Our data-centre customers link switches and servers in neighbouring racks at 100G, and copper cables are so fat that they block the air behind the machines. I want us to make a QSFP28 active optical cable: a plug fixed for good on each end of a thin cable, carrying four lanes of 25.78 Gb/s each way. Give them at least 0.8 m of free cable, no thicker than 3.5 mm. We'd sell about 100,000 a year, and it should cost us no more than $45 to make.

The plug goes into a standard cage (SFF-8661): 18.35 x 8.5 mm within 0.1, for at least 52.4 mm from the tip. The stop face is 4.2 mm behind the tip. The cage's two sprung side flaps, say 5 N each, catch shoulders 29.6 mm behind that. The card edge is 16.4 x 1.0 mm with 38 contacts at 0.8 mm, starting 2.5 mm ahead of the stop face. The host's heat sink presses on the plug's top. Each end gets 2.5 W at most, at 3.3 V, and the case runs at 0 to 70 °C. It mustn't let radio noise out of the cage. Cages sit side by side at 19 mm, and people swap cables from the aisle by hand, with the host running and no tools. Releasing a plug should take 30 N at most. Once latched it must hold 125 N, and the cable must take a 90 N tug. People will also bend it hard right behind the plug. Keep each end under 140 mm from tip to rear, and the whole thing under 110 g.

We're a fibre-cable assembly house. We have one machine that aligns optics under live light, with time for one alignment per plug, and nothing can be soldered once the optics are on.

## Design

## What the cage, the hand and the cable ask for

The cage fixes the front of the plug, so my freedom lies inside it and behind it. There are three mechanical loads: 30 N from the hand, 125 N on the latch shoulders and 90 N on the cable. Each end draws up to 2.5 / 3.3 = 0.76 A, and all of that ends as heat in a case that may already be at 70 °C. Plugs go in while the host runs, so the card needs staggered pads, ground first, and a soft-start switch. A year's output is 200,000 plugs, so every plug part is needed at least 200,000 times.

## Turning light inside 8.5 mm

Multimode fibre with 850 nm laser and photodiode arrays suits a short link and the cost target. The arrays lie flat on the board and work straight up, while the fibres leave rearward. Bending the fibres down to them would need a radius of about 30 mm in a plug 8.5 mm high. Standing the arrays on edge would take a second small board and carry 25 Gb/s signals round a corner.

So a clear moulded lens block sits over the arrays. A lens above each channel makes the light parallel, a 45° face turns it, and a second lens focuses it into the fibre. Received light takes the same way back. At 45° any plastic with an index above 1.42 reflects totally, so the face needs no coating. I choose PPSU. One moulding gives 16 lenses and the mirror, which also serves the cost.

The driver and receiver are bare dies, with the arrays 0.15 mm behind them, so the gold wires stay short.

## Spending the one alignment

The lens block gets the single live alignment, then it is glued. The fibres must find their place without help. They end in a bought MT ferrule, whose 0.7 mm guide holes slide over two 0.695 mm pegs on the block. Gluing bare fibres to the block would need a second alignment. A spring clip of 0.25 mm stainless 301 holds the ferrule on, at an estimated 10 N, still to be tested.

## A shell that is latch, shield and heat path

The shoulders settle the material. If the upper part of one shoulder takes all 125 N, it bears on about 0.8 x 1.8 mm, or 87 MPa. That rules out a plated unfilled plastic, but cast zinc yields at around 220 MPa. Milled aluminium would carry it too, but machining every pocket 200,000 times fights the $45. So both shells are zinc die castings, plated with copper and nickel. A solid zinc plug of 72 x 18.35 x 8.5 mm would weigh 74 g, and two would break the mass limit. The shells are therefore cored out, with a 0.8 mm floor, 0.65 mm at the label's recess, and a 0.9 mm roof.

They part at the card's top face, 3.25 mm above the underside. Four M2 screws from below enter tapped spigots on the upper shell, which also locate the lower one.

## Lifting two flaps from behind

A release plate over the top would lie between the plug and the heat sink and take its thickness out of the 8.5 mm. I put the release in the sides instead. One 0.38 mm stainless strip forms two arms, flush with the plug's sides, joined by a bridge over the raised rear.

Each arm ends in a finger with a 25° ramp. To climb 1.14 mm, the ramp needs 1.14 / tan 25° = 2.45 mm, so the stroke is 2.5 mm. At full stroke the finger stands 0.04 mm proud of the side and the flap is clear. Then a notch in each arm meets a block on the lower shell, and further pull draws the plug out. Above the notch 3.35 mm of strip remains. There 15 N at a 2.9 mm lever gives about 75 MPa, which is low for half-hard 304.

Two springs of 0.28 mm wire return the slider. At about 1.04 N/mm each, the pair gives 3 N at rest and 8 N pulled. Friction under the lifted flaps is 2 flaps x 5 N x 2 faces x 0.3 = 6 N.

## A grip among neighbours at 19 mm

Fingers can't get between the plugs, so the grip stands behind them. A TPU tab is moulded over two pierced lugs of the slider. It is 18.6 mm wide, which leaves 0.4 mm between neighbours. Two rails pass either side of the cable's boot, and the grip begins where the boot has tapered, 0.5 mm above it. A grip right behind the plug would touch the boot's full 6 mm diameter.

## Keeping the tug off the fibres

The cable is bought: eight fibres in aramid yarn under a 3 mm jacket. Gluing only the jacket would let the yarn slip and load the fibres. Instead a copper ring crimps the yarn onto the barb of a zinc anchor, and the jacket onto its stem. The anchor straddles a rib of the shells. If only the lower rib bears, 90 N acts on about 2 x 0.6 x 0.75 mm, or 100 MPa.

Epoxy in the stem fixes the fibres. Ahead of it they sag in a shallow bow through a nylon organizer. The bow's 31.6 mm radius and a 110 mm sideways curve combine to 30.4 mm at worst. Outside, a slotted TPE boot reaches 39 mm behind the shells and spreads the bend.

## Letting heat out and keeping noise in

Heat leaves the board both ways through soft pads of 6 W/mK, squeezed from 1 to 0.75 mm. The pad under the chips is 6 x 7 mm, about 3.0 K/W. Plain FR4 above it would add about 80 K/W, so the board needs copper-filled vias there, which aren't in the model yet. Two 16 x 1.8 mm strips beside the lens block lead to the upper shell and its heat sink, about 2.5 K/W together, because the shell's room for the lens block leaves part of their width uncovered. The strips and the gasket press the card into its seat, so a card slightly thick or thin can't hold the seam open.

A conductive silicone bead closes the seams from the front screws to an arch over the anchor. Further forward the plated rims meet bare, because no screw holds the nose and a bead there would prise it open.

## Making and assembling it

The shells and anchor are cast with draft, and the shells' rooms and side pockets open toward the seam. The slider comes from a progressive die, so it has one thickness throughout. The clip is blanked and bent at four thicknesses' radius. The board is 1 mm FR4 laminate, and the springs are coiled. Lens block, organizer and boot are moulded, the gasket is transfer moulded, the ring is sawn from tube, and pads and label are die-cut. Dies, ferrules, cable, screws, epoxy and ties are bought.

1. Solder the board, then glue and wire-bond the dies. Align and glue the lens block.
2. Thread boot, ring and anchor on the cable. Fix the fibres in the ferrule, pot the stem, crimp the ring and push on the boot.
3. Plug the ferrule onto the pegs and fit the clip.
4. Slip the slider with its tab onto the upper shell, then lay in springs, gasket and strips.
5. Lay pad, organizer, board and anchor in the lower shell, the anchor in silver epoxy. Close, screw, label, test and coil.

## Check against the brief

- **Cage and card sizes:** met where the plug is widest, at 18.35 x 8.5 mm, and 18.43 mm over the fingers. That leaves the fingers 0.02 mm for bending, casting and plating, too little to count on, so these tolerances must be summed and the fingers' height reset to suit. Draft narrows the sides to 18.22 mm at the seam, which misses the limit by 0.03 mm. Before the dies are cut, the upper shell's outer sides must still go from 1° of draft to 0.5°, which gives 18.35 - 2 x 3.75 x tan 0.5° = 18.28 mm, but may ask for a finer polish in the die. The model still has these sides at 1°. The section runs 56.5 mm before the top rises. The 38 contacts and the soft-start switch belong to the board's layout, which isn't drawn yet.
- **Free cable:** met, about 0.95 m (2.35 turns at 55 mm radius plus the leads), 3 mm thick.
- **Length of each end:** met, 124.2 mm.
- **Mass:** estimated at 95 g, to be weighed.
- **Tool-free swap at 19 mm pitch:** met, 18.6 mm wide at the tab. Plugging into a running host is to be tested.
- **Release at 30 N:** to be tested. I estimate 27 N at a friction of 0.3, but it passes 30 N from about 0.35. From 0.4, flap friction equals the springs' 8 N and the slider may stick. So the fingers must get a dry-film lubricant that keeps friction at 0.3 or less; the model has none.
- **Latch, 125 N:** met at the shoulders, by the bearing stress above. A pull that comes through the cable also rests on the crimp, which is to be tested.
- **Cable, 90 N:** the metal has margin, but the crimp's hold on the yarn is to be tested.
- **Hard bend behind the plug:** to be tested.
- **Power:** driver, receiver and lasers take 0.9 + 0.9 + 0.06 = 1.86 W, which leaves 0.64 W for the rest. To be measured.
- **Heat:** to be tested. I estimate the lasers at 82 °C in a 70 °C case, against their limit of 85 °C. That is the thinnest margin here. It depends on the vias under the chips, and must be worked out again once they are laid out.
- **Data rate and radio noise:** to be tested, the data rate at 0 °C too. The bare seam at the nose is the weak spot for noise. If it leaks, the nose needs a fastening of its own, so that the bead can run on.
- **One alignment, no late soldering:** met, as only the lens block is aligned, after all soldering. It suits both arrays only if they are bonded true to each other, and that tolerance is still to be worked out.
- **$45:** not costed. Quotes for parts and tooling, plus our labour, must be added up first. Cast shells, one moulded optic, bare dies and a passive ferrule joint serve it.

design.py (build123d, millimetres) builds the pieces and their assembly, and ends with product, the parts list, where each made piece names the folder of its shop programs. Its other words: bodies: what moves as one, the first standing still; joins: how the copies of a body hold; joints: a tree, each at 0 in the pose drawn; flexible: thin and springy; stops: copies that meet at the end of a range; springs: their two ends; cables: drawn only; order: each copy with the way it comes from, and how far; show: about six seconds of the product at work; set: formed after fitting; in_place: wound, tied or threaded where it sits; yearly: how many are made in a year; spec: the ratings, loads, sizes and flows of such a product; tools: tool points with their payload.

FILE: design.py
"""QSFP28 100G active optical cable: two plug modules on a coiled multimode cable."""
import math

from build123d import *

# In a module x runs from the tip to the rear, and z = 0 is the plug's underside.

# Plug, SFF-8661
HALF, HEIGHT, LENGTH = 18.35 / 2, 8.5, 72
STOP_FACE = 4.2
SHOULDER = STOP_FACE + 29.6
KEY_W, KEY_L, EAR_W, EAR_LEAD = 2.2, 20.5, 1.8, 1
NOSE_WALL, TOP_LIP_Z, NOSE_PAD, NOSE_PAD_Y = 7.5, 5.5, (2, 1.4, 0.5), 6.1
LIP_X, LIP_HALF, LIP_T = 2.2, 13.7 / 2, 0.65
LIP_LEAD, LIP_RISE = 1, 0.5  # lifts the plug over the cage's floor
TOP, RAMP = HEIGHT + 2.3, (56.5, 60)
DROP, DROP_X = 1.5, 61.2

# Card edge, SFF-8662
CARD_X, CARD_HALF, CARD_T, CARD_Z = STOP_FACE - 2.5, 16.4 / 2, 1, 2.25
NECK, NECK_HALF, TAIL_X, TAIL_HALF = (26, 31), 3.7, 48, 6.3  # notches for the front screw bosses, and the tail

# Shells
DRAFT, CORE_DRAFT, PLAY, GAP, CORNER, FILLET, EDGE = 1, 3, 0.1, 0.2, 0.7, 0.35, 0.3
SEAM, RAIL_LOW, RAIL_HIGH, RECESS, POCKET = CARD_Z + CARD_T, 1.2, 7, 8.6, 7.6
WALL, LEDGE, FLOOR, CEILING, ROOM_HALF = 1.2, 0.5, 0.8, 7.6, 4.35
RIB_T, ORGANIZER_X, ANCHOR_X, NOTCH_W, NOTCH_H = 1.4, 55, 62.5, 5, 4
SCREWS = [(x, y) for x in (sum(NECK) / 2, 66.5) for y in (-6.2, 6.2)]
SCREW_D, SCREW_L, HEAD_D, HEAD_Z, SOCKET = 2, 6, 4.48, 0.1, 1.3  # ISO 10642 M2
SPIGOT_D, SPIGOT_Z, TAP_DRILL, TAP_DEPTH, DRILL_DEPTH = 3.2, 2.1, 1.6, 4.6, 5.3
LABEL_X, LABEL_L, LABEL_W, LABEL_T, LABEL_RECESS, PATCH_R = 17, 16, 13, 0.1, 0.15, 0.8  # well ahead of the cage's ground fingers

# Thermal pads and gasket are squeezed by a quarter; they, and no metal, press the card of 1.0 +- 0.1 into its seat
SOFT_T, SOFT_GAP = 1, 0.75
PAD_X, PAD_L, PAD_W, PAD_Z = 35, 6, 7, CARD_Z - SOFT_GAP  # under the chips
STRIP_X, STRIP_Y, STRIP_L, STRIP_W = 39.5, 5.2, 16, 1.8  # beside the chips, from the board's bare ground copper to the heat-sink shell
SEAL_W, SEAL_BEND, SEAL_IN, SEAL_JOG, SEAL_FRONT, SEAL_TAIL = 0.7, 0.4, 0.4, 2, CARD_HALF - PLAY / 2, TAIL_HALF + 0.25
SEAL_X = 22  # the bead begins at the front screws, so that it doesn't prise the nose open
SEAL_PATH = [(SEAL_X, SEAL_FRONT), (NECK[0] + SEAL_IN, SEAL_FRONT), (NECK[0] + SEAL_IN, NECK_HALF + SEAL_IN), (NECK[1] - SEAL_IN, NECK_HALF + SEAL_IN),
             (NECK[1] - SEAL_IN, SEAL_TAIL), (TAIL_X + CORNER, SEAL_TAIL), (TAIL_X + CORNER + SEAL_JOG, ROOM_HALF + SEAL_IN), (ANCHOR_X, ROOM_HALF + SEAL_IN)]

# Slider: each arm dips into the latch pocket; its finger rises again inside the shoulder, a little proud, and ends in a foot that bears the cage's flap
SHEET, BEND, BRIDGE_BEND, RAIL_PLAY = 0.38, 0.4, 1.2, 0.15
STROKE, DIP, DIP_END, FINGER_SLOPE, PROUD, FOOT_Y = 2.5, 1.1, 43, 25, 0.04, POCKET + 0.03
BRIDGE_X, BRIDGE_TOP, SLIDER_END = 63.6, TOP - 0.3, LENGTH + GAP
ARM_X, ARM_Y, ARM_Z = SHOULDER + 0.3, HALF - SHEET / 2, (RAIL_LOW + RAIL_PLAY, RAIL_HIGH - RAIL_PLAY)
CREST = SHOULDER - (DIP + PROUD) / math.tan(math.radians(FINGER_SLOPE))
FINGER_TIP, FINGER_Z = CREST - 1.3, (3.4, 5)
ARM_PATH = [(SLIDER_END, ARM_Y), (DIP_END, ARM_Y), (DIP_END - 4, ARM_Y - DIP), (SHOULDER, ARM_Y - DIP), (CREST, ARM_Y + PROUD),
            (FINGER_TIP + SHEET / 2, ARM_Y + PROUD), (FINGER_TIP + SHEET / 2, FOOT_Y)]
TONGUE_X, TONGUE_H, SLIP_ON = (35, 38), 0.6, SLIDER_END - BRIDGE_X  # tongues in grooves of both rails keep the arms in
BLOCK_X, HOOK_X, HOOK_TOP, RELIEF = 51.3, 53, 3, 0.5
HOOK_Y, TROUGH_Y, TROUGH_WALL = 7, 6, 0.8
LUG_L, LUG_Z, LUG_HOLE, LUG_HOLES, LUG_Y = 7.7, (4.6, 8.3), 2, (3.2, 6), ARM_Y - 0.6
LUG_PATH = [(SLIDER_END, ARM_Y), (SLIDER_END + 0.4, ARM_Y), (SLIDER_END + 1.4, LUG_Y), (SLIDER_END + LUG_L, LUG_Y)]
SPRING_D, SPRING_WIRE, SPRING_L, SPRING_FREE, SPRING_COILS = 1.7, 0.28, 9, 10.4, 18  # the pair gives 3 N at rest and 8 N pulled
SPRING_X, SPRING_Y, SPRING_Z = HOOK_X + SHEET, 7.7, 2.2
SPRING_END = SPRING_X + SPRING_L

# Pull tab, from the slider's rear edge; it clears its neighbours at the 19 pitch of ganged cages, and its grip clears the boot by 0.5
TAB_X, TAB_L, TAB_HALF, TAB_TOP, TAB_T, GRIP_T, TAB_RAIL, TAB_ROUND, TAB_BLEND, WINDOW_L, WINDOW_R = 1.2, 52, 9.3, 9, 2, 1.5, 1.8, 0.5, 3.5, 29.5, 5
TAB_PLAN = [(TAB_X, TAB_HALF), (30.5, TAB_HALF), (37, 6.5), (42, 6.5), (46, 8.6), (TAB_L, 8.6)]
TAB_HEEL = [(4.5, RAIL_LOW), (10.5, 6), (26, TAB_TOP - TAB_T), (29, TAB_TOP - GRIP_T)]

# Optics: MT ferrule to IEC 61754-5
FERRULE_X, FERRULE_L, FERRULE_FACE, FERRULE_FLANGE, FERRULE_NOSE = 39.5, 8, (6.4, 2.5), (7, 3), 2
GUIDE_D, PEG_D, PEG_L, PEG_PITCH, FIBRE_D, FIBRE_PITCH = 0.7, 0.695, 1.5, 4.6, 0.125, 0.25
FIBRES = [(k - 6.5) * FIBRE_PITCH for k in (1, 2, 3, 4, 9, 10, 11, 12)]  # reversed at the far end
LENS_X, LENS_HALF, LENS_H, LENS_WALL, LENS_FOOT, LENS_ROOM = 32, 4, 3.3, 1, 0.8, 0.6
LENS_BAY = LENS_HALF + 0.75  # the upper shell stands clear of the lens block's gate stub, and the squeezed thermal strips have room to bulge
DOME_R, DOME_SAG, AIR_GAP = 0.28, 0.025, 0.45  # focal length 0.44: lasers, diodes and fibres lie at the focus
DIE_X, DIE_Y, DIE_SIZE, ARRAY_Y, ARRAY_SIZE = 35, 1.7, (2.4, 2.6, 0.25), 4 * FIBRE_PITCH, (0.45, 1, 0.15)
BOND_D, BOND_GAP = 0.025, 0.15  # each array stands right behind its chip and is bonded straight to it
BEAM_X, BEAM_Z = DIE_X + DIE_SIZE[0] / 2 + BOND_GAP + ARRAY_SIZE[0] / 2, SEAM + 1.9
BOW, BOW_Z, BOW_R, FAN, FAN_R = (50.7, 59.1, 66.8), 3.5, 31.5, (52.3, 64.2), 110  # 0.1 of slack, at a true radius of 30 or more
CLIP_T, CLIP_BEND, CLIP_W, CLIP_Z, CLIP_BITE, CLIP_LEAN, CLIP_FLARE = 0.25, 1, 7, 7.2, 0.45, 30, 1.3  # presses the ferrule with 10 N
KNEE_Z, FORK_X, FORK_W = BEAM_Z - 0.3, FERRULE_X + FERRULE_L - 1, 3.4
CATCH_W, CATCH_Z, CATCH_H, CATCH_OUT = 3, 4.2, 1, 0.4

# Cable end: the ring clamps the yarn on the anchor's barb, and the jacket on its stem
CABLE_D, CABLE_Z = 3, 4.5
FLANGE_T, FLANGE_W, FUNNEL, FUNNEL_FLOOR = 1.05, 7.4, [(-2, 1.7), (2, 1.3)], 1.1
RIB_PLAY, REAR_FLANGE_W = 0.15, 7  # room for the ribs' draft and plating, and for the corners of the boot's room
BARB_X, BARB_L, BARB_D, YARN_GROOVE = ANCHOR_X + RIB_T / 2 + RIB_PLAY + FLANGE_T, 3.6, 3.8, 0.12
STEM_X, STEM_L, STEM_D, MOUTH, BORE = BARB_X + BARB_L + 1, 3, 2.5, 2.7, 1.3
STEM_END = STEM_X + STEM_L
RING_X, RING_WALL, YARN_T, JACKET_T = BARB_X + 0.4, 0.3, 0.05, 0.35  # yarn and jacket as crimped
BOOT_HEAD, BOOT_BORE = (7.4, 7), CABLE_D + GAP
BOOT_D, BOOT_TIP_D, BOOT_CONE, BOOT_END = 6, 4.4, 84, 111
GROOVES, GROOVE_PITCH, GROOVE_W, GROOVE_D, SPINE = 9, 2.4, 1, 4.4, 1.2

TOE = LIP_X + LIP_LEAD
TILT = math.degrees(math.atan2(DROP, DROP_X + DROP - TOE))
ENDS = {n: Pos(x, y) * Rot(Z=turn) * Pos(TOE) * Rot(Y=-TILT) * Pos(-TOE) for n, x, y, turn in ((1, 0, 0, 90), (2, 93, -5, 66))}
TIE_W, TIE_T, TIE_R, TIE_PITCH, TIE_TAIL = 12, 1.2, 3.3, 1.25, 4
TIE_Z = TIE_R + TIE_T + TIE_PITCH
COIL_X, COIL_Y = 76, 147
TIES = {135: (55, 180), 8: (55, 0)}  # angle on the coil: radius, and which way the tail points
COIL = [  # angle, radius and height of the cable, clockwise from module 1 to module 2
    (135, 56.6, 4.9), (90, 58, 3), (50, 55.5, 5), (8, 55, 7.6), (-35, 51, 7), (-80, 51, 5.5), (-130, 54.5, 4.5), (-180, 53.5, 4),
    (135, 53.4, 4.9), (90, 50.5, 2), (50, 50.5, 2), (8, 53.4, 4.9), (-35, 53.5, 3.5), (-80, 53.5, 3), (-130, 58.5, 3.5), (-180, 56.5, 6.5),
    (135, 55, 7.6), (90, 57.5, 6.5), (50, 59.5, 5.5), (8, 56.6, 4.9)]
LEAD = (9, 155, 5.5)  # between module 1 and the coil
UP = (Align.CENTER, Align.CENTER, Align.MIN)


def plan(corners, radius=0):
    """A face that is symmetric about the module's axis, from its corners on one side."""
    with BuildSketch() as face:
        Polygon(*[(x, -y) for x, y in corners], *corners[::-1], align=None)
        if radius:
            fillet(face.vertices(), radius)
    return face.sketch


def bay(x0, x1, half, radius=0):
    return plan([(x0, half), (x1, half)], radius)


def sides(x0, x1, inner, outer):
    """Two rectangles, one on each side of the axis."""
    return bay(x0, x1, outer) - bay(x0, x1, inner)


def strip(path, thickness, radius):
    """The section of a strip that is bent along a middle line."""
    with BuildSketch() as section:
        with BuildLine():
            FilletPolyline(*path, radius=radius + thickness / 2)
        trace(line_width=thickness)
    return section.sketch


def draw(face, z0, z1, draft=0, mode=Mode.ADD, radius=0):
    """Extrudes a plan face from z0 to z1 in the open part, narrowing by the draft, with a radius round its far end."""
    base = Plane((0, 0, z0), z_dir=(0, 0, z1 - z0))
    for prism in extrude(Pos(Z=z0) * face, amount=abs(z1 - z0), dir=base.z_dir, mode=Mode.PRIVATE).solids():
        if draft:
            prism = prism.draft(prism.faces().sort_by(Axis.Z)[1:-1], base, draft)
        if radius:
            prism = prism.fillet(radius, prism.faces().sort_by(Axis(base.origin, base.z_dir))[-1].edges())
        add(prism, mode=mode)


def walls(pocket_end):
    """A shell's outline between the rails: latch shoulders with a chamfer for the lifted flap, the pockets behind them, and the arms' recesses."""
    return plan([(NOSE_WALL, HALF - EDGE), (NOSE_WALL + EDGE, HALF), (SHOULDER - EDGE, HALF), (SHOULDER, HALF - EDGE),
                 (SHOULDER, POCKET), (pocket_end, POCKET), (pocket_end, RECESS), (LENGTH, RECESS)])


def hollow(waist, floor, rear_floor, notch_play=0):
    """Cuts the rooms that both shells share, the notches in their ribs and rear wall, and a relief over the board's tracks"""
    front, neck, boss, side = CARD_HALF - LEDGE, NECK_HALF + PLAY, NECK[0] + PLAY, 1 if floor > SEAM else -1
    for room, depth in ((plan([(NOSE_WALL + WALL, front), (boss, front), (boss, neck), *waist, (ORGANIZER_X - RIB_T / 2, ROOM_HALF)], CORNER), floor),
                        (bay(ORGANIZER_X + RIB_T / 2, ANCHOR_X - RIB_T / 2, ROOM_HALF, CORNER), floor),
                        (bay(ANCHOR_X + RIB_T / 2, LENGTH - WALL, neck + PLAY, CORNER), rear_floor)):
        draw(room, SEAM, depth, CORE_DRAFT, Mode.SUBTRACT, FILLET)
    draw(bay(ORGANIZER_X - RIB_T, ANCHOR_X + RIB_T, NOTCH_W / 2 + PLAY + notch_play), SEAM, CABLE_Z + side * (NOTCH_H / 2 + notch_play), DRAFT, Mode.SUBTRACT)
    draw(bay(LENGTH - 2 * WALL, LENGTH + WALL, BOOT_D / 2 + PLAY), SEAM, CABLE_Z + side * BOOT_D / 2, DRAFT, Mode.SUBTRACT)
    half, depth = (CARD_HALF + PLAY, SEAM + GAP) if side > 0 else (front - CORNER, CARD_Z - GAP)
    draw(bay(NOSE_WALL - WALL, NOSE_WALL + 2 * WALL, half), SEAM, depth, 0, Mode.SUBTRACT)


def groove(rail, depth, travel):
    """Cuts the grooves for the slider's tongues in a shell's rails"""
    draw(sides(TONGUE_X[0] - GAP, TONGUE_X[1] + travel + GAP, POCKET, HALF - DIP + RAIL_PLAY), rail, rail + depth, 0, Mode.SUBTRACT)


def seal_outline():
    return strip([*SEAL_PATH, *[(x, -y) for x, y in SEAL_PATH[::-1]]], SEAL_W, SEAL_BEND)


def board_outline():
    with BuildSketch() as outline:
        add(plan([(CARD_X, CARD_HALF), (NECK[0], CARD_HALF), (NECK[0], NECK_HALF), (NECK[1], NECK_HALF), (NECK[1], TAIL_HALF), (TAIL_X, TAIL_HALF)]))
        fillet(outline.vertices().filter_by(lambda v: v.X > NOSE_WALL), CORNER + PLAY)
        chamfer(outline.vertices().group_by(Axis.X)[0], EDGE)
    return outline.sketch


def make_lower_shell():
    boss, stop, ledge = NECK[1] - PLAY, TAIL_X - LEDGE, TAIL_HALF - LEDGE
    with BuildPart() as shell:
        draw(plan([(NOSE_WALL, HALF - EDGE), (NOSE_WALL + EDGE, HALF), (LENGTH, HALF)]), RAIL_LOW, -DROP, DRAFT)
        with BuildSketch(Plane.XZ):  # underside and rear drop
            Polygon((0, 0), (0, -DROP), (DROP_X + DROP, -DROP), (DROP_X, 0), align=None)
        extrude(amount=HALF, both=True, mode=Mode.SUBTRACT)
        fillet(shell.edges().filter_by(lambda e: abs(e.center().Y) > HALF - PLAY and e.bounding_box().max.Z < PLAY), EDGE)
        draw(bay(LIP_X, NOSE_WALL + WALL, LIP_HALF, EDGE), LIP_T, 0)  # bottom lip
        with BuildSketch(Plane.XZ):  # its lead-in
            Polygon((LIP_X, 0), (TOE, 0), (LIP_X, LIP_RISE), align=None)
        extrude(amount=HALF, both=True, mode=Mode.SUBTRACT)
        draw(walls(DIP_END + STROKE + GAP), RAIL_LOW, SEAM, DRAFT)
        draw(bay(BLOCK_X, HOOK_X, HALF), RAIL_LOW, SEAM)  # the slider's stop blocks
        groove(RAIL_LOW, -TONGUE_H, STROKE)
        hollow([(boss, NECK_HALF + PLAY), (boss, ledge), (stop, ledge), (stop, ROOM_HALF)], FLOOR, FLOOR)
        with BuildSketch(Plane.XY.offset(SEAM)):  # the board's seat, whose rear end takes the mating force
            add(board_outline())
            offset(amount=PLAY)
            add(bay(0, TAIL_X, HALF), mode=Mode.INTERSECT)
        extrude(amount=-CARD_T, mode=Mode.SUBTRACT)
        draw(bay(PAD_X - PAD_L / 2 - GAP, PAD_X + PAD_L / 2 + GAP, PAD_W / 2 + GAP, CORNER), FLOOR, PAD_Z, CORE_DRAFT)  # pedestal under the dies
        draw(sides(HOOK_X - GAP, SPRING_END + TROUGH_WALL + GAP, TROUGH_Y - GAP, HALF), SEAM, RAIL_LOW, 0, Mode.SUBTRACT)  # room for the spring troughs
        draw(bay(LABEL_X - LABEL_L / 2 - GAP, LABEL_X + LABEL_L / 2 + GAP, LABEL_W / 2 + GAP, PATCH_R), 0, LABEL_RECESS, 0, Mode.SUBTRACT)
        with Locations(Plane.XY.offset(HEAD_Z - PLAY)), Locations(*SCREWS):  # countersinks
            Cone(HEAD_D / 2 + PLAY, HEAD_D / 2 + GAP, DROP, rotation=(180, 0, 0), align=UP, mode=Mode.SUBTRACT)
            Cone(HEAD_D / 2 + PLAY, 0, HEAD_D / 2 + PLAY, align=UP, mode=Mode.SUBTRACT)
            Cylinder(SCREW_D / 2 + GAP, SEAM, align=UP, mode=Mode.SUBTRACT)
        with Locations(Plane.XY.offset(SEAM)), Locations(*SCREWS):  # seats for the spigots
            Hole(SPIGOT_D / 2 + PLAY, SEAM - SPIGOT_Z + PLAY)
    return shell.part


def make_upper_shell(tapped=True):
    saddle = BRIDGE_TOP - SHEET - GAP
    with BuildPart() as shell:
        draw(bay(0, BRIDGE_X, HALF), RAIL_HIGH, TOP, DRAFT)  # its rear face stops the slider's return
        with BuildSketch(Plane.XZ):  # ear, heat-sink face and ramp
            Polygon((0, HEIGHT - EAR_LEAD), (EAR_LEAD, HEIGHT), (RAMP[0], HEIGHT), (RAMP[1], TOP), (0, TOP), align=None)
        extrude(amount=HALF, both=True, mode=Mode.SUBTRACT)
        fillet(shell.edges().filter_by(lambda e: abs(e.center().Y) > HALF - PLAY and e.bounding_box().min.Z > RAIL_HIGH + PLAY), EDGE)
        draw(bay(BRIDGE_X - WALL, LENGTH, RECESS), RAIL_HIGH, saddle, DRAFT)  # under the slider's bridge
        fillet(shell.faces().filter_by(Plane.XY).sort_by(Axis.Z)[-2].edges().filter_by(Axis.X), BRIDGE_BEND - GAP)
        draw(bay(0, NOSE_WALL + WALL, HALF), RAIL_HIGH, TOP_LIP_Z, DRAFT)  # top lip
        chamfer(shell.faces().sort_by(Axis.Z)[0].edges().sort_by(Axis.X)[0], EDGE)
        draw(walls(DIP_END + SLIP_ON + GAP), RAIL_HIGH, SEAM, DRAFT)  # long pockets, in which the slider slips on
        groove(RAIL_HIGH, TONGUE_H, SLIP_ON)
        draw(sides(FINGER_TIP - GAP, SHOULDER + WALL, POCKET, HALF), SEAM, FINGER_Z[1] + GAP, 0, Mode.SUBTRACT)  # slots for the slider's fingers
        with BuildSketch(Plane.XY.offset(SEAM)):  # inner and rear walls of the spring troughs, whose outer walls are the slider's arms
            add(sides(HOOK_X, SPRING_END, TROUGH_Y, TROUGH_Y + TROUGH_WALL))
            add(sides(SPRING_END, SPRING_END + TROUGH_WALL, TROUGH_Y, RECESS - PLAY))
        extrude(amount=ARM_Z[0] - SEAM)
        hollow([(NECK[1] - LEDGE, NECK_HALF + PLAY), (LENS_X, LENS_BAY), (FERRULE_X, LENS_BAY), (FERRULE_X + WALL, ROOM_HALF)], CEILING, saddle - WALL, GAP)
        with BuildSketch(Plane.XY.offset(SEAM)):  # rebate for the gasket and the thermal strips, which runs on over the card's edges
            add(seal_outline())
            add(plan(SEAL_PATH))
            add(bay(NOSE_WALL + WALL + LEDGE, SEAL_X, SEAL_FRONT + SEAL_W / 2))
        extrude(amount=SOFT_GAP, mode=Mode.SUBTRACT)
        draw(bay(ANCHOR_X - RIB_T, ANCHOR_X + RIB_T, NOTCH_W / 2 + SEAL_W - PLAY), SEAM, CABLE_Z + NOTCH_H / 2 + SOFT_GAP, DRAFT, Mode.SUBTRACT)  # for the gasket's arch
        with BuildSketch(Plane.XY.offset(CEILING)):  # wall round the key slot
            with Locations((NOSE_WALL + FLOOR, HALF - KEY_W - FLOOR)):
                Rectangle(KEY_L - NOSE_WALL, KEY_W, align=Align.MIN)
        extrude(amount=RAIL_HIGH - FLOOR - CEILING)
        with BuildSketch(Plane.XY.offset(RAIL_HIGH)):  # stop face and key slot
            Polygon((0, EAR_W - HALF), (STOP_FACE, EAR_W - HALF), (STOP_FACE, HALF - KEY_W), (KEY_L, HALF - KEY_W), (KEY_L, HALF), (0, HALF), align=None)
        extrude(amount=HEIGHT - RAIL_HIGH, mode=Mode.SUBTRACT)
        with Locations(*[(STOP_FACE - NOSE_PAD[0] / 2, y, RAIL_HIGH) for y in (-NOSE_PAD_Y, NOSE_PAD_Y)]):  # pads beside the cage's stop tab
            Box(*NOSE_PAD, align=UP)
        with Locations(Plane.XY.offset(SPIGOT_Z)), Locations(*SCREWS):  # tapped spigots that locate the lower shell
            Cylinder(SPIGOT_D / 2, SEAM - SPIGOT_Z, align=UP)
            if tapped:
                Cylinder(SCREW_D / 2, TAP_DEPTH, align=UP, mode=Mode.SUBTRACT)
                Cylinder(TAP_DRILL / 2, DRILL_DEPTH, align=UP, mode=Mode.SUBTRACT)
    return shell.part

def make_slider():
    (low, high), root, notch = ARM_Z, SPRING_X + BEND, BLOCK_X - STROKE
    with BuildPart() as slider:
        draw(strip(ARM_PATH, SHEET, BEND), low, high)
        with BuildSketch(Plane.XZ):  # the finger, and the notch whose front edge ends the stroke
            Polygon((FINGER_TIP, low), (ARM_X, low), (ARM_X, FINGER_Z[0]), (FINGER_TIP, FINGER_Z[0]), align=None)
            Polygon((FINGER_TIP, FINGER_Z[1]), (ARM_X, FINGER_Z[1]), (ARM_X, high), (FINGER_TIP, high), align=None)
            Polygon((notch, low), (root, low), (root, HOOK_TOP), (root + RELIEF, HOOK_TOP), (root + RELIEF, HOOK_TOP + RELIEF), (notch, HOOK_TOP + RELIEF), align=None)
        extrude(amount=-HALF - GAP, mode=Mode.SUBTRACT)
        draw(strip([(root + RELIEF, ARM_Y), (HOOK_X + SHEET / 2, ARM_Y), (HOOK_X + SHEET / 2, HOOK_Y)], SHEET, BEND), low, HOOK_TOP)  # spring hook
        with Locations((TONGUE_X[0], ARM_Y - DIP, (low + high) / 2)):  # tongues
            Box(TONGUE_X[1] - TONGUE_X[0], SHEET, high - low + 2 * TONGUE_H, align=(Align.MIN, Align.CENTER, Align.CENTER))
        draw(strip(LUG_PATH, SHEET, BEND), *LUG_Z)  # pierced lug that keys the tab
        with Locations(Plane.XZ), Locations(*[(SLIDER_END + x, sum(LUG_Z) / 2) for x in LUG_HOLES]):
            Hole(LUG_HOLE / 2)
        mirror(about=Plane.XZ)
        with BuildSketch(Plane.YZ.offset(BRIDGE_X)):  # bridge
            add(strip([(-ARM_Y, high), (-ARM_Y, BRIDGE_TOP - SHEET / 2), (ARM_Y, BRIDGE_TOP - SHEET / 2), (ARM_Y, high)], SHEET, BRIDGE_BEND))
        extrude(amount=SLIDER_END - BRIDGE_X)
    return slider.part


def make_pull_tab(round_lugs=True):
    with BuildPart() as tab:
        with BuildSketch(mode=Mode.PRIVATE) as outline:
            add(plan(TAB_PLAN))
            fillet(outline.vertices().filter_by(lambda v: v.X > 2 * TAB_X), TAB_BLEND)
            add(bay(-WINDOW_L, WINDOW_L, TAB_HALF - TAB_RAIL, WINDOW_R), mode=Mode.SUBTRACT)
        draw(outline.sketch, TAB_TOP, RAIL_LOW, DRAFT)
        fillet(tab.faces().sort_by(Axis.Z)[-1].edges().filter_by(lambda e: e.center().X > 2 * TAB_X), TAB_ROUND)
        with BuildSketch(Plane.XZ):  # the rails deepen into heels round the lugs
            Polygon(*TAB_HEEL, (TAB_L, TAB_TOP - GRIP_T), (TAB_L, RAIL_LOW), align=None)
        extrude(amount=TAB_HALF, both=True, mode=Mode.SUBTRACT)
        if round_lugs:
            add(Pos(-SLIDER_END) * make_slider(), mode=Mode.SUBTRACT)
    return tab.part


def make_gasket():
    """Conductive bead along both seams, from the front screws to an arch over the anchor."""
    neck, top = NOTCH_W / 2 - PLAY, CABLE_Z + NOTCH_H / 2
    with BuildPart() as gasket:
        draw(seal_outline(), SEAM, SEAM + SOFT_T)
        draw(bay(ANCHOR_X - SEAL_W / 2, ANCHOR_X + SEAL_W / 2, neck + SEAL_W + PLAY), SEAM, top + SOFT_T)
        draw(bay(ANCHOR_X - SEAL_W, ANCHOR_X + SEAL_W, neck), SEAM, top, DRAFT, Mode.SUBTRACT)
    return gasket.part


def make_spring():
    with BuildPart() as spring:  # the coil's envelope at its fitted length
        with BuildSketch():
            Circle(SPRING_D / 2)
            Circle(SPRING_D / 2 - SPRING_WIRE, mode=Mode.SUBTRACT)
        extrude(amount=SPRING_L)
    return spring.part


def make_board():
    with BuildPart() as board:  # the bare laminate, without copper and soldered parts
        draw(board_outline(), 0, CARD_T)
    return board.part


def make_die(size):
    with BuildPart() as die:
        Box(*size, align=UP)  # without its bond pads and its wires to the board
    return die.part


def make_lens_block():
    top, pocket = SEAM + LENS_H, SEAM + LENS_ROOM + LENS_WALL
    with BuildPart() as lens:
        draw(bay(LENS_X, FERRULE_X, LENS_HALF), SEAM, top)
        with BuildSketch(Plane.XZ):  # the front leans back, so that the clip bears on the fibres' axis
            Polygon((LENS_X, CATCH_Z + CATCH_H), (LENS_X + EDGE, top), (LENS_X, top), align=None)
        extrude(amount=LENS_HALF, both=True, mode=Mode.SUBTRACT)
        with BuildSketch(Plane.XZ):  # catch for the clip
            Polygon((LENS_X, CATCH_Z), (LENS_X, CATCH_Z + CATCH_H), (LENS_X - CATCH_OUT, CATCH_Z + GAP), (LENS_X - CATCH_OUT, CATCH_Z), align=None)
        extrude(amount=CATCH_W / 2, both=True)
        draw(bay(LENS_X + LENS_FOOT, FERRULE_X - LENS_FOOT, LENS_HALF - LENS_FOOT, FILLET), SEAM, SEAM + LENS_ROOM, CORE_DRAFT, Mode.SUBTRACT, GAP)  # room for the dies
        with BuildSketch(Plane.XZ) as section:  # pocket whose rear face is the 45 degree mirror
            Polygon((LENS_X + LENS_WALL + EDGE, top), (LENS_X + LENS_WALL + EDGE + GAP, pocket), (BEAM_X + pocket - BEAM_Z, pocket), (BEAM_X + top - BEAM_Z, top), align=None)
            fillet(section.vertices().group_by(Axis.Y)[0], FILLET)
        extrude(amount=LENS_HALF - 1.5 * LENS_WALL, both=True, mode=Mode.SUBTRACT)
        with BuildSketch(Plane.YZ.offset(FERRULE_X)):  # air gap ahead of the fibres
            with Locations((0, BEAM_Z)):
                SlotOverall(PEG_PITCH - 2 * GUIDE_D, GUIDE_D)
        extrude(amount=-AIR_GAP, mode=Mode.SUBTRACT)
        with BuildSketch(Plane.YZ.offset(FERRULE_X)):  # pegs for the ferrule's guide holes
            with Locations((-PEG_PITCH / 2, BEAM_Z), (PEG_PITCH / 2, BEAM_Z)):
                Circle(PEG_D / 2)
        extrude(amount=PEG_L)
        chamfer(lens.edges().group_by(Axis.X)[-1], PLAY)
        sunk = DOME_R - DOME_SAG
        with Locations(*[(BEAM_X, y, SEAM + LENS_ROOM + sunk) for y in FIBRES], *[(FERRULE_X - AIR_GAP - sunk, y, BEAM_Z) for y in FIBRES]):
            Sphere(DOME_R, rotation=(90, 0, 90))  # a lens over each emitter or diode, and one before each fibre
    return lens.part


def make_ferrule():
    with BuildPart() as ferrule:
        with BuildSketch(Plane.YZ):
            Rectangle(*FERRULE_FACE)
        extrude(amount=FERRULE_L)
        with BuildSketch(Plane.YZ.offset(FERRULE_L)):
            Rectangle(*FERRULE_FLANGE)
        extrude(amount=-FERRULE_L / 4)
        with BuildSketch(Plane.YZ):
            with GridLocations(PEG_PITCH, 0, 2, 1):
                Circle(GUIDE_D / 2)
            with GridLocations(FIBRE_PITCH, 0, 12, 1):
                Circle(FIBRE_D / 2)
        extrude(amount=FERRULE_L, mode=Mode.SUBTRACT)
        with BuildSketch(Plane.YZ.offset(FERRULE_L)):  # mouth for the ribbon
            Rectangle(12 * FIBRE_PITCH + PLAY, FIBRE_PITCH + PLAY)
        extrude(amount=FERRULE_NOSE - FERRULE_L, mode=Mode.SUBTRACT)
    return ferrule.part


def make_ribbon():
    """The cable's stripped end: two rows of four loose fibres sag in a bow and stack in the anchor's stem; their bare tips reach the ferrule's face."""
    start = FERRULE_X + FERRULE_NOSE
    with BuildPart() as ribbon:
        for side in (-1, 1):
            y, z = side * ARRAY_Y, CABLE_Z + side * FIBRE_PITCH / 2
            with BuildPart():  # a row as one band
                with BuildSketch(Plane.XZ):
                    add(strip(list(zip((start, *BOW, STEM_END), (BEAM_Z, BEAM_Z, BOW_Z, z, z))), FIBRE_PITCH, BOW_R))
                extrude(amount=HALF, both=True)
                draw(strip(list(zip((start, *FAN, STEM_END), (y, y, 0, 0))), 4 * FIBRE_PITCH, FAN_R), 0, HEIGHT, 0, Mode.INTERSECT)
        with BuildSketch(Plane.YZ.offset(FERRULE_X)):
            with Locations(*[(y, BEAM_Z) for y in FIBRES]):
                Circle(FIBRE_D / 2)
        extrude(amount=FERRULE_NOSE)
    return ribbon.part


def clip_path():
    """The clip's middle line. The rear leg leans in to a knee that presses the ferrule on its axis, and flares out as a lead-in."""
    front, z, lean = LENS_X - CLIP_T / 2, CLIP_Z + CLIP_T / 2, math.radians(CLIP_LEAN)
    knee = FERRULE_X + FERRULE_L + CLIP_T / 2 - CLIP_BITE - (CLIP_BEND + CLIP_T / 2) * (1 / math.cos(lean) - 1)
    return [(front, CATCH_Z - 0.7), (front, z), (knee + (z - KNEE_Z) * math.tan(lean), z), (knee, KNEE_Z), (knee + CLIP_FLARE * math.tan(lean), KNEE_Z - CLIP_FLARE)]


def make_clip():
    with BuildPart() as clip:
        with BuildSketch(Plane.XZ):
            add(strip(clip_path(), CLIP_T, CLIP_BEND))
        extrude(amount=CLIP_W / 2, both=True)
        draw(bay(LENS_X - 1, LENS_X + 1, CATCH_W / 2 + GAP), CATCH_Z, CATCH_Z + CATCH_H + PLAY, 0, Mode.SUBTRACT)  # window for the catch
        draw(bay(FORK_X, ORGANIZER_X, FORK_W / 2), SEAM, CEILING, 0, Mode.SUBTRACT)  # fork for the fibres
    return clip.part


def spool(x=0, rear_width=FLANGE_W):
    """Adds the body of the organizer or the anchor: two flanges that straddle a rib at x."""
    a, b, front, rear, neck = RIB_T / 2 + RIB_PLAY, RIB_T / 2 + RIB_PLAY + FLANGE_T, FLANGE_W / 2, rear_width / 2, NOTCH_W / 2 - PLAY / 2
    for side in (-1, 1):
        draw(Pos(x) * plan([(-b, front), (-a, front), (-a, neck), (a, neck), (a, rear), (b, rear)], EDGE), 0, side * NOTCH_H / 2, CORE_DRAFT)


def make_organizer():
    with BuildPart() as organizer:
        spool()
        draw(plan(FUNNEL), NOTCH_H / 2, FUNNEL_FLOOR - NOTCH_H / 2, DRAFT, Mode.SUBTRACT)
    return organizer.part


def anchor_bore(front):
    """Half section of the anchor's bore: a funnel, and the stem's straight part."""
    return [(front, 0), (STEM_END, 0), (STEM_END, BORE / 2), (STEM_X, BORE / 2), (2 * ANCHOR_X - BARB_X, MOUTH / 2), (front, MOUTH / 2)]


def make_anchor():
    with BuildPart() as anchor:
        spool(ANCHOR_X, REAR_FLANGE_W)
        with BuildSketch():  # barb with grooves that key the yarn, and the stem; cones lead ring and jacket on
            Polygon((BARB_X - GAP, 0), (STEM_END, 0), (STEM_END, STEM_D / 2 - GAP), (STEM_END - LEDGE, STEM_D / 2), (STEM_X, STEM_D / 2),
                    (BARB_X + BARB_L, BARB_D / 2), (BARB_X - GAP, BARB_D / 2), align=None)
            with Locations(*[(BARB_X + BARB_L * k / 3, BARB_D / 2 + FILLET - YARN_GROOVE) for k in (1, 2)]):
                Circle(FILLET, mode=Mode.SUBTRACT)
        revolve(axis=Axis.X)
        with BuildSketch():
            Polygon(*anchor_bore(ORGANIZER_X), align=None)
        revolve(axis=Axis.X, mode=Mode.SUBTRACT)
    return anchor.part


def make_potting():
    """Epoxy in the anchor's stem: it keeps the cable's stretch and shrinkage off the ferrule."""
    with BuildPart() as potting:
        with BuildSketch(Plane.YZ.offset(STEM_X)):
            Circle(BORE / 2)
            Rectangle(4 * FIBRE_PITCH, 2 * FIBRE_PITCH, mode=Mode.SUBTRACT)
        extrude(amount=STEM_L)
    return potting.part


def ring_line(wall):
    """The crimped ring's bore, grown by wall: over the yarn on the barb, then necked down over the jacket on the stem."""
    wide, narrow = BARB_D / 2 + YARN_T + wall, STEM_D / 2 + JACKET_T + wall
    return [(RING_X, wide), (BARB_X + BARB_L + GAP, wide), (STEM_X, narrow), (STEM_END, narrow)]


def make_crimp_ring():
    with BuildPart() as ring:  # without the yarn and the jacket that it clamps
        with BuildSketch():
            Polygon(*ring_line(0), *ring_line(RING_WALL)[::-1], align=None)
        revolve(axis=Axis.X)
    return ring.part


def boot_bore(front, rear):
    """Half section of the boot's bore, snug on the ring and loose along the jacket."""
    ring = ring_line(RING_WALL)
    return [(front, 0), (rear, 0), (rear, BOOT_BORE / 2), (STEM_END, BOOT_BORE / 2), *ring[:0:-1], (front, ring[0][1])]


def make_boot():
    with BuildPart() as boot:
        with BuildSketch():
            Polygon((LENGTH, 0), (BOOT_END, 0), (BOOT_END, BOOT_TIP_D / 2), (BOOT_CONE, BOOT_D / 2), (LENGTH, BOOT_D / 2), align=None)
        revolve(axis=Axis.X)
        for k in range(GROOVES):  # their spines stand crosswise in turn
            with BuildSketch(Plane.YZ.offset(BOOT_CONE + GROOVE_W + k * GROOVE_PITCH)):
                Circle(BOOT_D)
                Circle(GROOVE_D / 2, mode=Mode.SUBTRACT)
                Rectangle(SPINE, 3 * BOOT_D, rotation=90 * k, mode=Mode.SUBTRACT)
            extrude(amount=GROOVE_W, mode=Mode.SUBTRACT)
        for side in (-1, 1):  # head inside the shells
            draw(bay(BARB_X, LENGTH - WALL - PLAY, BOOT_HEAD[0] / 2, CORNER), 0, side * BOOT_HEAD[1] / 2, CORE_DRAFT)
        with BuildSketch(Plane.YZ.offset(LENGTH)):  # square neck in the rear wall
            RectangleRounded(BOOT_D + PLAY, BOOT_D + PLAY, EDGE)
        extrude(amount=-2 * WALL)
        with BuildSketch():
            Polygon(*boot_bore(BARB_X, BOOT_END), align=None)
        revolve(axis=Axis.X, mode=Mode.SUBTRACT)
    return boot.part


def make_patch(length, width, thickness):
    """A thermal pad or strip, or the label."""
    with BuildPart() as patch:
        with BuildSketch():
            RectangleRounded(length, width, PATCH_R)
        extrude(amount=thickness)
    return patch.part


def make_coil_tie():
    """Hook-and-loop tape wound on itself, with its end standing off."""
    with BuildPart() as tie:
        with BuildSketch(Plane.XZ):
            with BuildLine():
                turn = CenterArc((0, 0), TIE_R + TIE_T / 2, -90, 180)
                for k, angle in enumerate((180, 180, 15), 1):
                    turn = JernArc(turn @ 1, turn % 1, TIE_R + TIE_T / 2 + k * TIE_PITCH / 2, angle)
                Line(turn @ 1, turn @ 1 + turn % 1 * TIE_TAIL)
            trace(line_width=TIE_T)
        extrude(amount=TIE_W / 2, both=True)
    return tie.part


def make_screw():
    with BuildPart() as screw:
        with BuildSketch(Plane.XZ):
            Polygon((0, 0), (0, -SCREW_L), (TAP_DRILL / 2, -SCREW_L), (SCREW_D / 2, GAP - SCREW_L), (SCREW_D / 2, (SCREW_D - HEAD_D) / 2), (HEAD_D / 2, 0), align=None)
        revolve(axis=Axis.Z)
        with BuildSketch():
            RegularPolygon(SOCKET / 2, 6, major_radius=False)
        extrude(amount=-0.4 * SCREW_D, mode=Mode.SUBTRACT)
    return screw.part


def at(n, x, y, z):
    """A point of module n."""
    return list((ENDS[n] * Pos(x, y, z)).position)


def way(n, x, y, z):
    """A direction of module n."""
    return list(Vector(at(n, x, y, z)) - ENDS[n].position)


def both(x=0, y=0, z=0):
    """One place in each module."""
    return [end * Pos(x, y, z) for end in ENDS.values()]


def on_coil(angle, radius, z):
    return Pos(COIL_X, COIL_Y, z) * Rot(Z=angle) * Pos(radius)


def route():
    """The cable's way from crimp to crimp; it passes the ties square on."""
    points = [Vector(p) for p in (at(1, BOOT_END, 0, CABLE_Z), LEAD, *[on_coil(*row).position for row in COIL], at(2, BOOT_END, 0, CABLE_Z))]
    headings = [((p - a).normalized() + (b - p).normalized()).normalized() for a, p, b in zip(points, points[1:], points[2:])]
    for k, (angle, _, _) in enumerate(COIL, 1):
        if angle in TIES:
            headings[k] = Vector(0, -1).rotate(Axis.Z, angle)
    held = (STEM_END, BOOT_END)
    return [*[["frame", at(1, x, 0, CABLE_Z), way(1, 1, 0, 0)] for x in held], *[["frame", list(p), list(h)] for p, h in zip(points[1:], headings)],
            *[["frame", at(2, x, 0, CABLE_Z), way(2, -1, 0, 0)] for x in held[::-1]]]


def bonds(n):
    """Gold wires from the arrays of module n to their chips, an anode and a cathode for each lane; the receiver filters each diode's bias."""
    array, chip = BEAM_X - ARRAY_SIZE[0] / 2 + BOND_GAP / 2, DIE_X + DIE_SIZE[0] / 2 - BOND_GAP / 2
    return [[["frame", at(n, array, y, SEAM + ARRAY_SIZE[2]), way(n, 0, 0, 1)], ["frame", at(n, chip, y, SEAM + DIE_SIZE[2]), way(n, 0, 0, -1)]]
            for lane in FIBRES for y in (lane - FIBRE_PITCH / 4, lane + FIBRE_PITCH / 4)]


def steps(n):
    """Order of assembly of module n."""
    up, down, front, rear = way(n, 0, 0, 1), way(n, 0, 0, -1), way(n, -1, 0, 0), way(n, 1, 0, 0)

    def put(side, *names):
        return {"put": [name if name[-1].isdigit() else f"{name}-{n}" for name in names], "from": side, "travel": 15}

    def pair(name):
        return f"{name}-{2 * n - 1}", f"{name}-{2 * n}"

    return [
        {"group": f"engine {n}", "steps": [put(up, "Circuit board"), put(up, "Laser driver", "Receiver"), put(up, "Laser array"), put(up, "Photodiode array"), put(up, "Lens block")]},
        # Boot, ring and anchor are threaded on the cable first, and the fibres are fanned out after they have passed the anchor
        {"group": f"cable end {n}", "steps": [put(up, "Cable anchor"), put(front, "Fibre ribbon"), put(front, "MT ferrule"), {"put": [f"Potting-{n}"], "in_place": "poured"},
                                              put(rear, "Crimp ring"), put(rear, "Boot"), put(front, f"@engine {n}"), put(up, "Ferrule clip")]},
        {"group": f"release {n}", "steps": [put(up, "Release slider"), put(rear, "Pull tab")]},
        # The cover lies on its back. With the slider home, each spring is squeezed and laid in its open trough, between hook and rear wall, where its preload keeps it
        {"group": f"cover {n}", "steps": [put(up, "Upper shell"), {"put": [f"@release {n}"], "path": [way(n, SLIP_ON, 0, 0), way(n, 0, 0, -15)]},
                                          put(down, *pair("Return spring")), put(down, "EMI gasket"), put(down, *pair("Thermal strip"))]},
        put(up, "Lower shell"), put(up, "Thermal pad", "Fibre organizer"), put(up, f"@cable end {n}"),
        put(up, f"@cover {n}"), put(down, *[f"Screw-{4 * n - k}" for k in range(4)]), put(down, "Label")]

if __name__ == "__main__":
    lower, upper, slider, tab, spring, screw = make_lower_shell(), make_upper_shell(), make_slider(), make_pull_tab(), make_spring(), make_screw()
    board, die, array, lens, ferrule, ribbon = make_board(), make_die(DIE_SIZE), make_die(ARRAY_SIZE), make_lens_block(), make_ferrule(), make_ribbon()
    clip, organizer, anchor, ring, boot, tie = make_clip(), make_organizer(), make_anchor(), make_crimp_ring(), make_boot(), make_coil_tie()
    pad, side_pad, label = make_patch(PAD_L, PAD_W, SOFT_T), make_patch(STRIP_L, STRIP_W, SOFT_T), make_patch(LABEL_L, LABEL_W, LABEL_T)
    gasket, potting = make_gasket(), make_potting()
    assembly = Compound(children=[
        *[place * lower for place in both()],  # Lower shell
        *[place * upper for place in both()],  # Upper shell
        *[place * slider for place in both()],  # Release slider
        *[place * tab for place in both(SLIDER_END)],  # Pull tab
        *[place * Location((SPRING_X, y, SPRING_Z), (0, 90, 0)) * spring for place in both() for y in (-SPRING_Y, SPRING_Y)],  # Return spring
        *[place * Location((x, y, HEAD_Z), (180, 0, 0)) * screw for place in both() for x, y in SCREWS],  # Screw
        *[place * board for place in both(z=CARD_Z)],  # Circuit board
        *[place * die for place in both(DIE_X, -DIE_Y, SEAM)],  # Laser driver
        *[place * die for place in both(DIE_X, DIE_Y, SEAM)],  # Receiver
        *[place * array for place in both(BEAM_X, -ARRAY_Y, SEAM)],  # Laser array
        *[place * array for place in both(BEAM_X, ARRAY_Y, SEAM)],
        *[place * lens for place in both()],  # Lens block
        *[place * ferrule for place in both(FERRULE_X, 0, BEAM_Z)],  # MT ferrule
        *[place * ribbon for place in both()],  # Fibre ribbon
        *[place * clip for place in both()],  # Ferrule clip
        *[place * organizer for place in both(ORGANIZER_X, 0, CABLE_Z)],  # Fibre organizer
        *[place * anchor for place in both(z=CABLE_Z)],  # Cable anchor
        *[place * potting for place in both(z=CABLE_Z)],  # Potting
        *[place * ring for place in both(z=CABLE_Z)],  # Crimp ring
        *[place * boot for place in both(z=CABLE_Z)],  # Boot
        *[place * pad for place in both(PAD_X, 0, PAD_Z)],  # Thermal pad
        *[place * Pos(STRIP_X, y, SEAM) * side_pad for place in both() for y in (-STRIP_Y, STRIP_Y)],  # Thermal strip
        *[place * gasket for place in both()],  # EMI gasket
        *[place * label for place in both(LABEL_X, 0, LABEL_RECESS - LABEL_T)],  # Label
        *[on_coil(angle, radius, TIE_Z) * Rot(Z=turn) * tie for angle, (radius, turn) in TIES.items()],  # Coil tie
    ])

product = {
    "name": "QSFP28 100G active optical cable",
    "yearly": 100000,
    "pieces": {
        "Lower shell": {"folder": "lower_shell", "material": "zinc", "finish": "nickel"},
        "Upper shell": {"folder": "upper_shell", "material": "zinc", "finish": "nickel"},
        "Release slider": {"folder": "slider", "material": "stainless steel 304", "finish": "stainless steel"},  # half-hard strip
        "Pull tab": {"folder": "pull_tab", "material": "TPU", "finish": "#e6c39c plastic"},
        "Return spring": {"folder": "spring", "material": "stainless spring steel 301"},
        "Screw": {"bought": "ISO10642 M2x6", "finish": "zinc steel"},  # with a locking patch on the thread
        "Circuit board": {"folder": "board", "material": "FR4"},  # low-loss laminate
        "Laser driver": {"bought": "four-lane 25G VCSEL driver die with clock recovery 3.3 V 0.9 W", "material": "silicon", "finish": "dark grey plastic"},
        "Receiver": {"bought": "four-lane 25G receiver amplifier die with clock recovery 3.3 V 0.9 W", "material": "silicon", "finish": "dark grey plastic"},
        "Laser array": {"bought": "VCSEL array die 1 x 4, 850 nm, 25G, 0.06 W", "material": "gallium arsenide", "finish": "gold"},
        "Photodiode array": {"bought": "photodiode array die 1 x 4, 850 nm, 25G", "material": "gallium arsenide", "finish": "gold"},
        "Lens block": {"folder": "lens_block", "material": "PPSU", "finish": "clear"},
        "MT ferrule": {"bought": "MT ferrule, 12 fibres, multimode", "material": "PPS-GF40", "finish": "black plastic"},
        "Fibre ribbon": {"bought": "OM3 optical cable, 8 x 50/125 in aramid, 3 mm LSZH jacket (stripped end)", "material": "optical fibre", "finish": "blue plastic"},  # both are ends of the one cable
        "Ferrule clip": {"folder": "clip", "material": "stainless spring steel 301", "flexible": True},
        "Fibre organizer": {"folder": "organizer", "material": "PA6 V0", "finish": "black plastic"},
        "Cable anchor": {"folder": "anchor", "material": "zinc", "finish": "nickel"},  # bedded in its notch with silver epoxy
        "Potting": {"bought": "two-part epoxy resin for optical fibre", "material": "epoxy", "finish": "#c89632 plastic"},
        "Crimp ring": {"folder": "crimp_ring", "material": "copper", "set": True},
        "Boot": {"folder": "boot", "material": "TPE", "finish": "#2c2c36 plastic"},
        "Thermal pad": {"folder": "thermal_pad", "material": "silicone", "finish": "grey rubber"},  # ceramic-filled, 6 W/mK
        "Thermal strip": {"folder": "thermal_strip", "material": "silicone", "finish": "grey rubber"},  # ceramic-filled, 6 W/mK
        "EMI gasket": {"folder": "gasket", "material": "silicone", "finish": "dark grey rubber"},  # filled with nickel-graphite
        "Label": {"folder": "label", "material": "PET", "finish": "white plastic"},
        "Coil tie": {"bought": "hook-and-loop cable tie 12 x 50", "material": "fabric", "finish": "black fabric"},
    },
    "bodies": {"frame": [], **{f"slider {n}": [f"Release slider-{n}", f"Pull tab-{n}"] for n in ENDS}},
    "joins": [[f"{a}-{n}", f"{b}-{n}", how] for n in ENDS for a, b, how in (
        ("Pull tab", "Release slider", "overmould"), ("Laser driver", "Circuit board", "glue"), ("Receiver", "Circuit board", "glue"),
        ("Laser array", "Circuit board", "glue"), ("Photodiode array", "Circuit board", "glue"), ("Lens block", "Circuit board", "glue"),
        ("Fibre ribbon", "MT ferrule", "glue"), ("Ferrule clip", "Lens block", "snap"), ("Crimp ring", "Cable anchor", "crimp"),
        ("Potting", "Cable anchor", "glue"), ("Potting", "Fibre ribbon", "glue"), ("Cable anchor", "Lower shell", "glue"),
        ("Label", "Lower shell", "glue"), ("Thermal pad", "Lower shell", "glue"), ("EMI gasket", "Upper shell", "glue"))]
    + [[f"Thermal strip-{2 * n - k}", f"Upper shell-{n}", "glue"] for n in ENDS for k in range(2)],  # pads and strips cling by their own tacky faces
    "joints": [{"name": f"release {n}", "type": "slide", "on": "frame", "moves": f"slider {n}", "at": at(n, HOOK_X, 0, SPRING_Z), "axis": way(n, 1, 0, 0), "range": [0, STROKE]} for n in ENDS],
    "stops": [{"joint": f"release {n}", "at": end, "between": [f"Release slider-{n}", f"{shell}-{n}"]}
              for n in ENDS for end, shell in ((0, "Upper shell"), (STROKE, "Lower shell"))],
    "springs": [{"copy": f"Return spring-{2 * n - k}", "from": ["frame", at(n, SPRING_END, y, SPRING_Z)], "to": [f"slider {n}", at(n, SPRING_X, y, SPRING_Z)]}
                for n in ENDS for k, y in ((1, -SPRING_Y), (0, SPRING_Y))],
    "cables": [{"d": CABLE_D, "finish": "#96d8d0 plastic", "through": route()}, *[{"d": BOND_D, "finish": "gold", "through": wire} for n in ENDS for wire in bonds(n)]],
    "order": [*steps(1), *steps(2), {"put": ["Coil tie-1", "Coil tie-2"], "in_place": "wound"}],
    "show": [{"move": {f"release {n}": to}, "seconds": seconds} for n in ENDS for to, seconds in ((STROKE, 2), (0, 1))],
    "spec": {
        "mates": [["Upper shell-1", "QSFP module"], ["Upper shell-2", "QSFP module"], ["MT ferrule-1", "MT ferrule"], ["MT ferrule-2", "MT ferrule"]],
        "swap": {"pull": way(1, 1, 0, 0), "grip": "Pull tab-1", "release": "release 1", "tools": False},  # the other end comes out likewise
        "volts": 3.3, "watts": 2 * 2.5, "grams": 95,
        "work": [{"drive": f"release {n}", "by": "finger", "out": f"release {n}", "travel": STROKE, "newtons": 15} for n in ENDS],  # lifts the cage's two flaps, 5 N each
        "loads": [{"joint": "release 1", "newtons": 30},  # extraction
                  {"on": "Upper shell-1", "newtons": 125, "way": way(1, -1, 0, 0), "at": at(1, SHOULDER, RECESS, FINGER_Z[1] + 1)},  # retention by the cage
                  {"on": "Cable anchor-1", "newtons": 90, "way": way(1, 1, 0, 0), "at": at(1, BARB_X + BARB_L / 2, 0, CABLE_Z)}],  # pull on the cable
    },
}
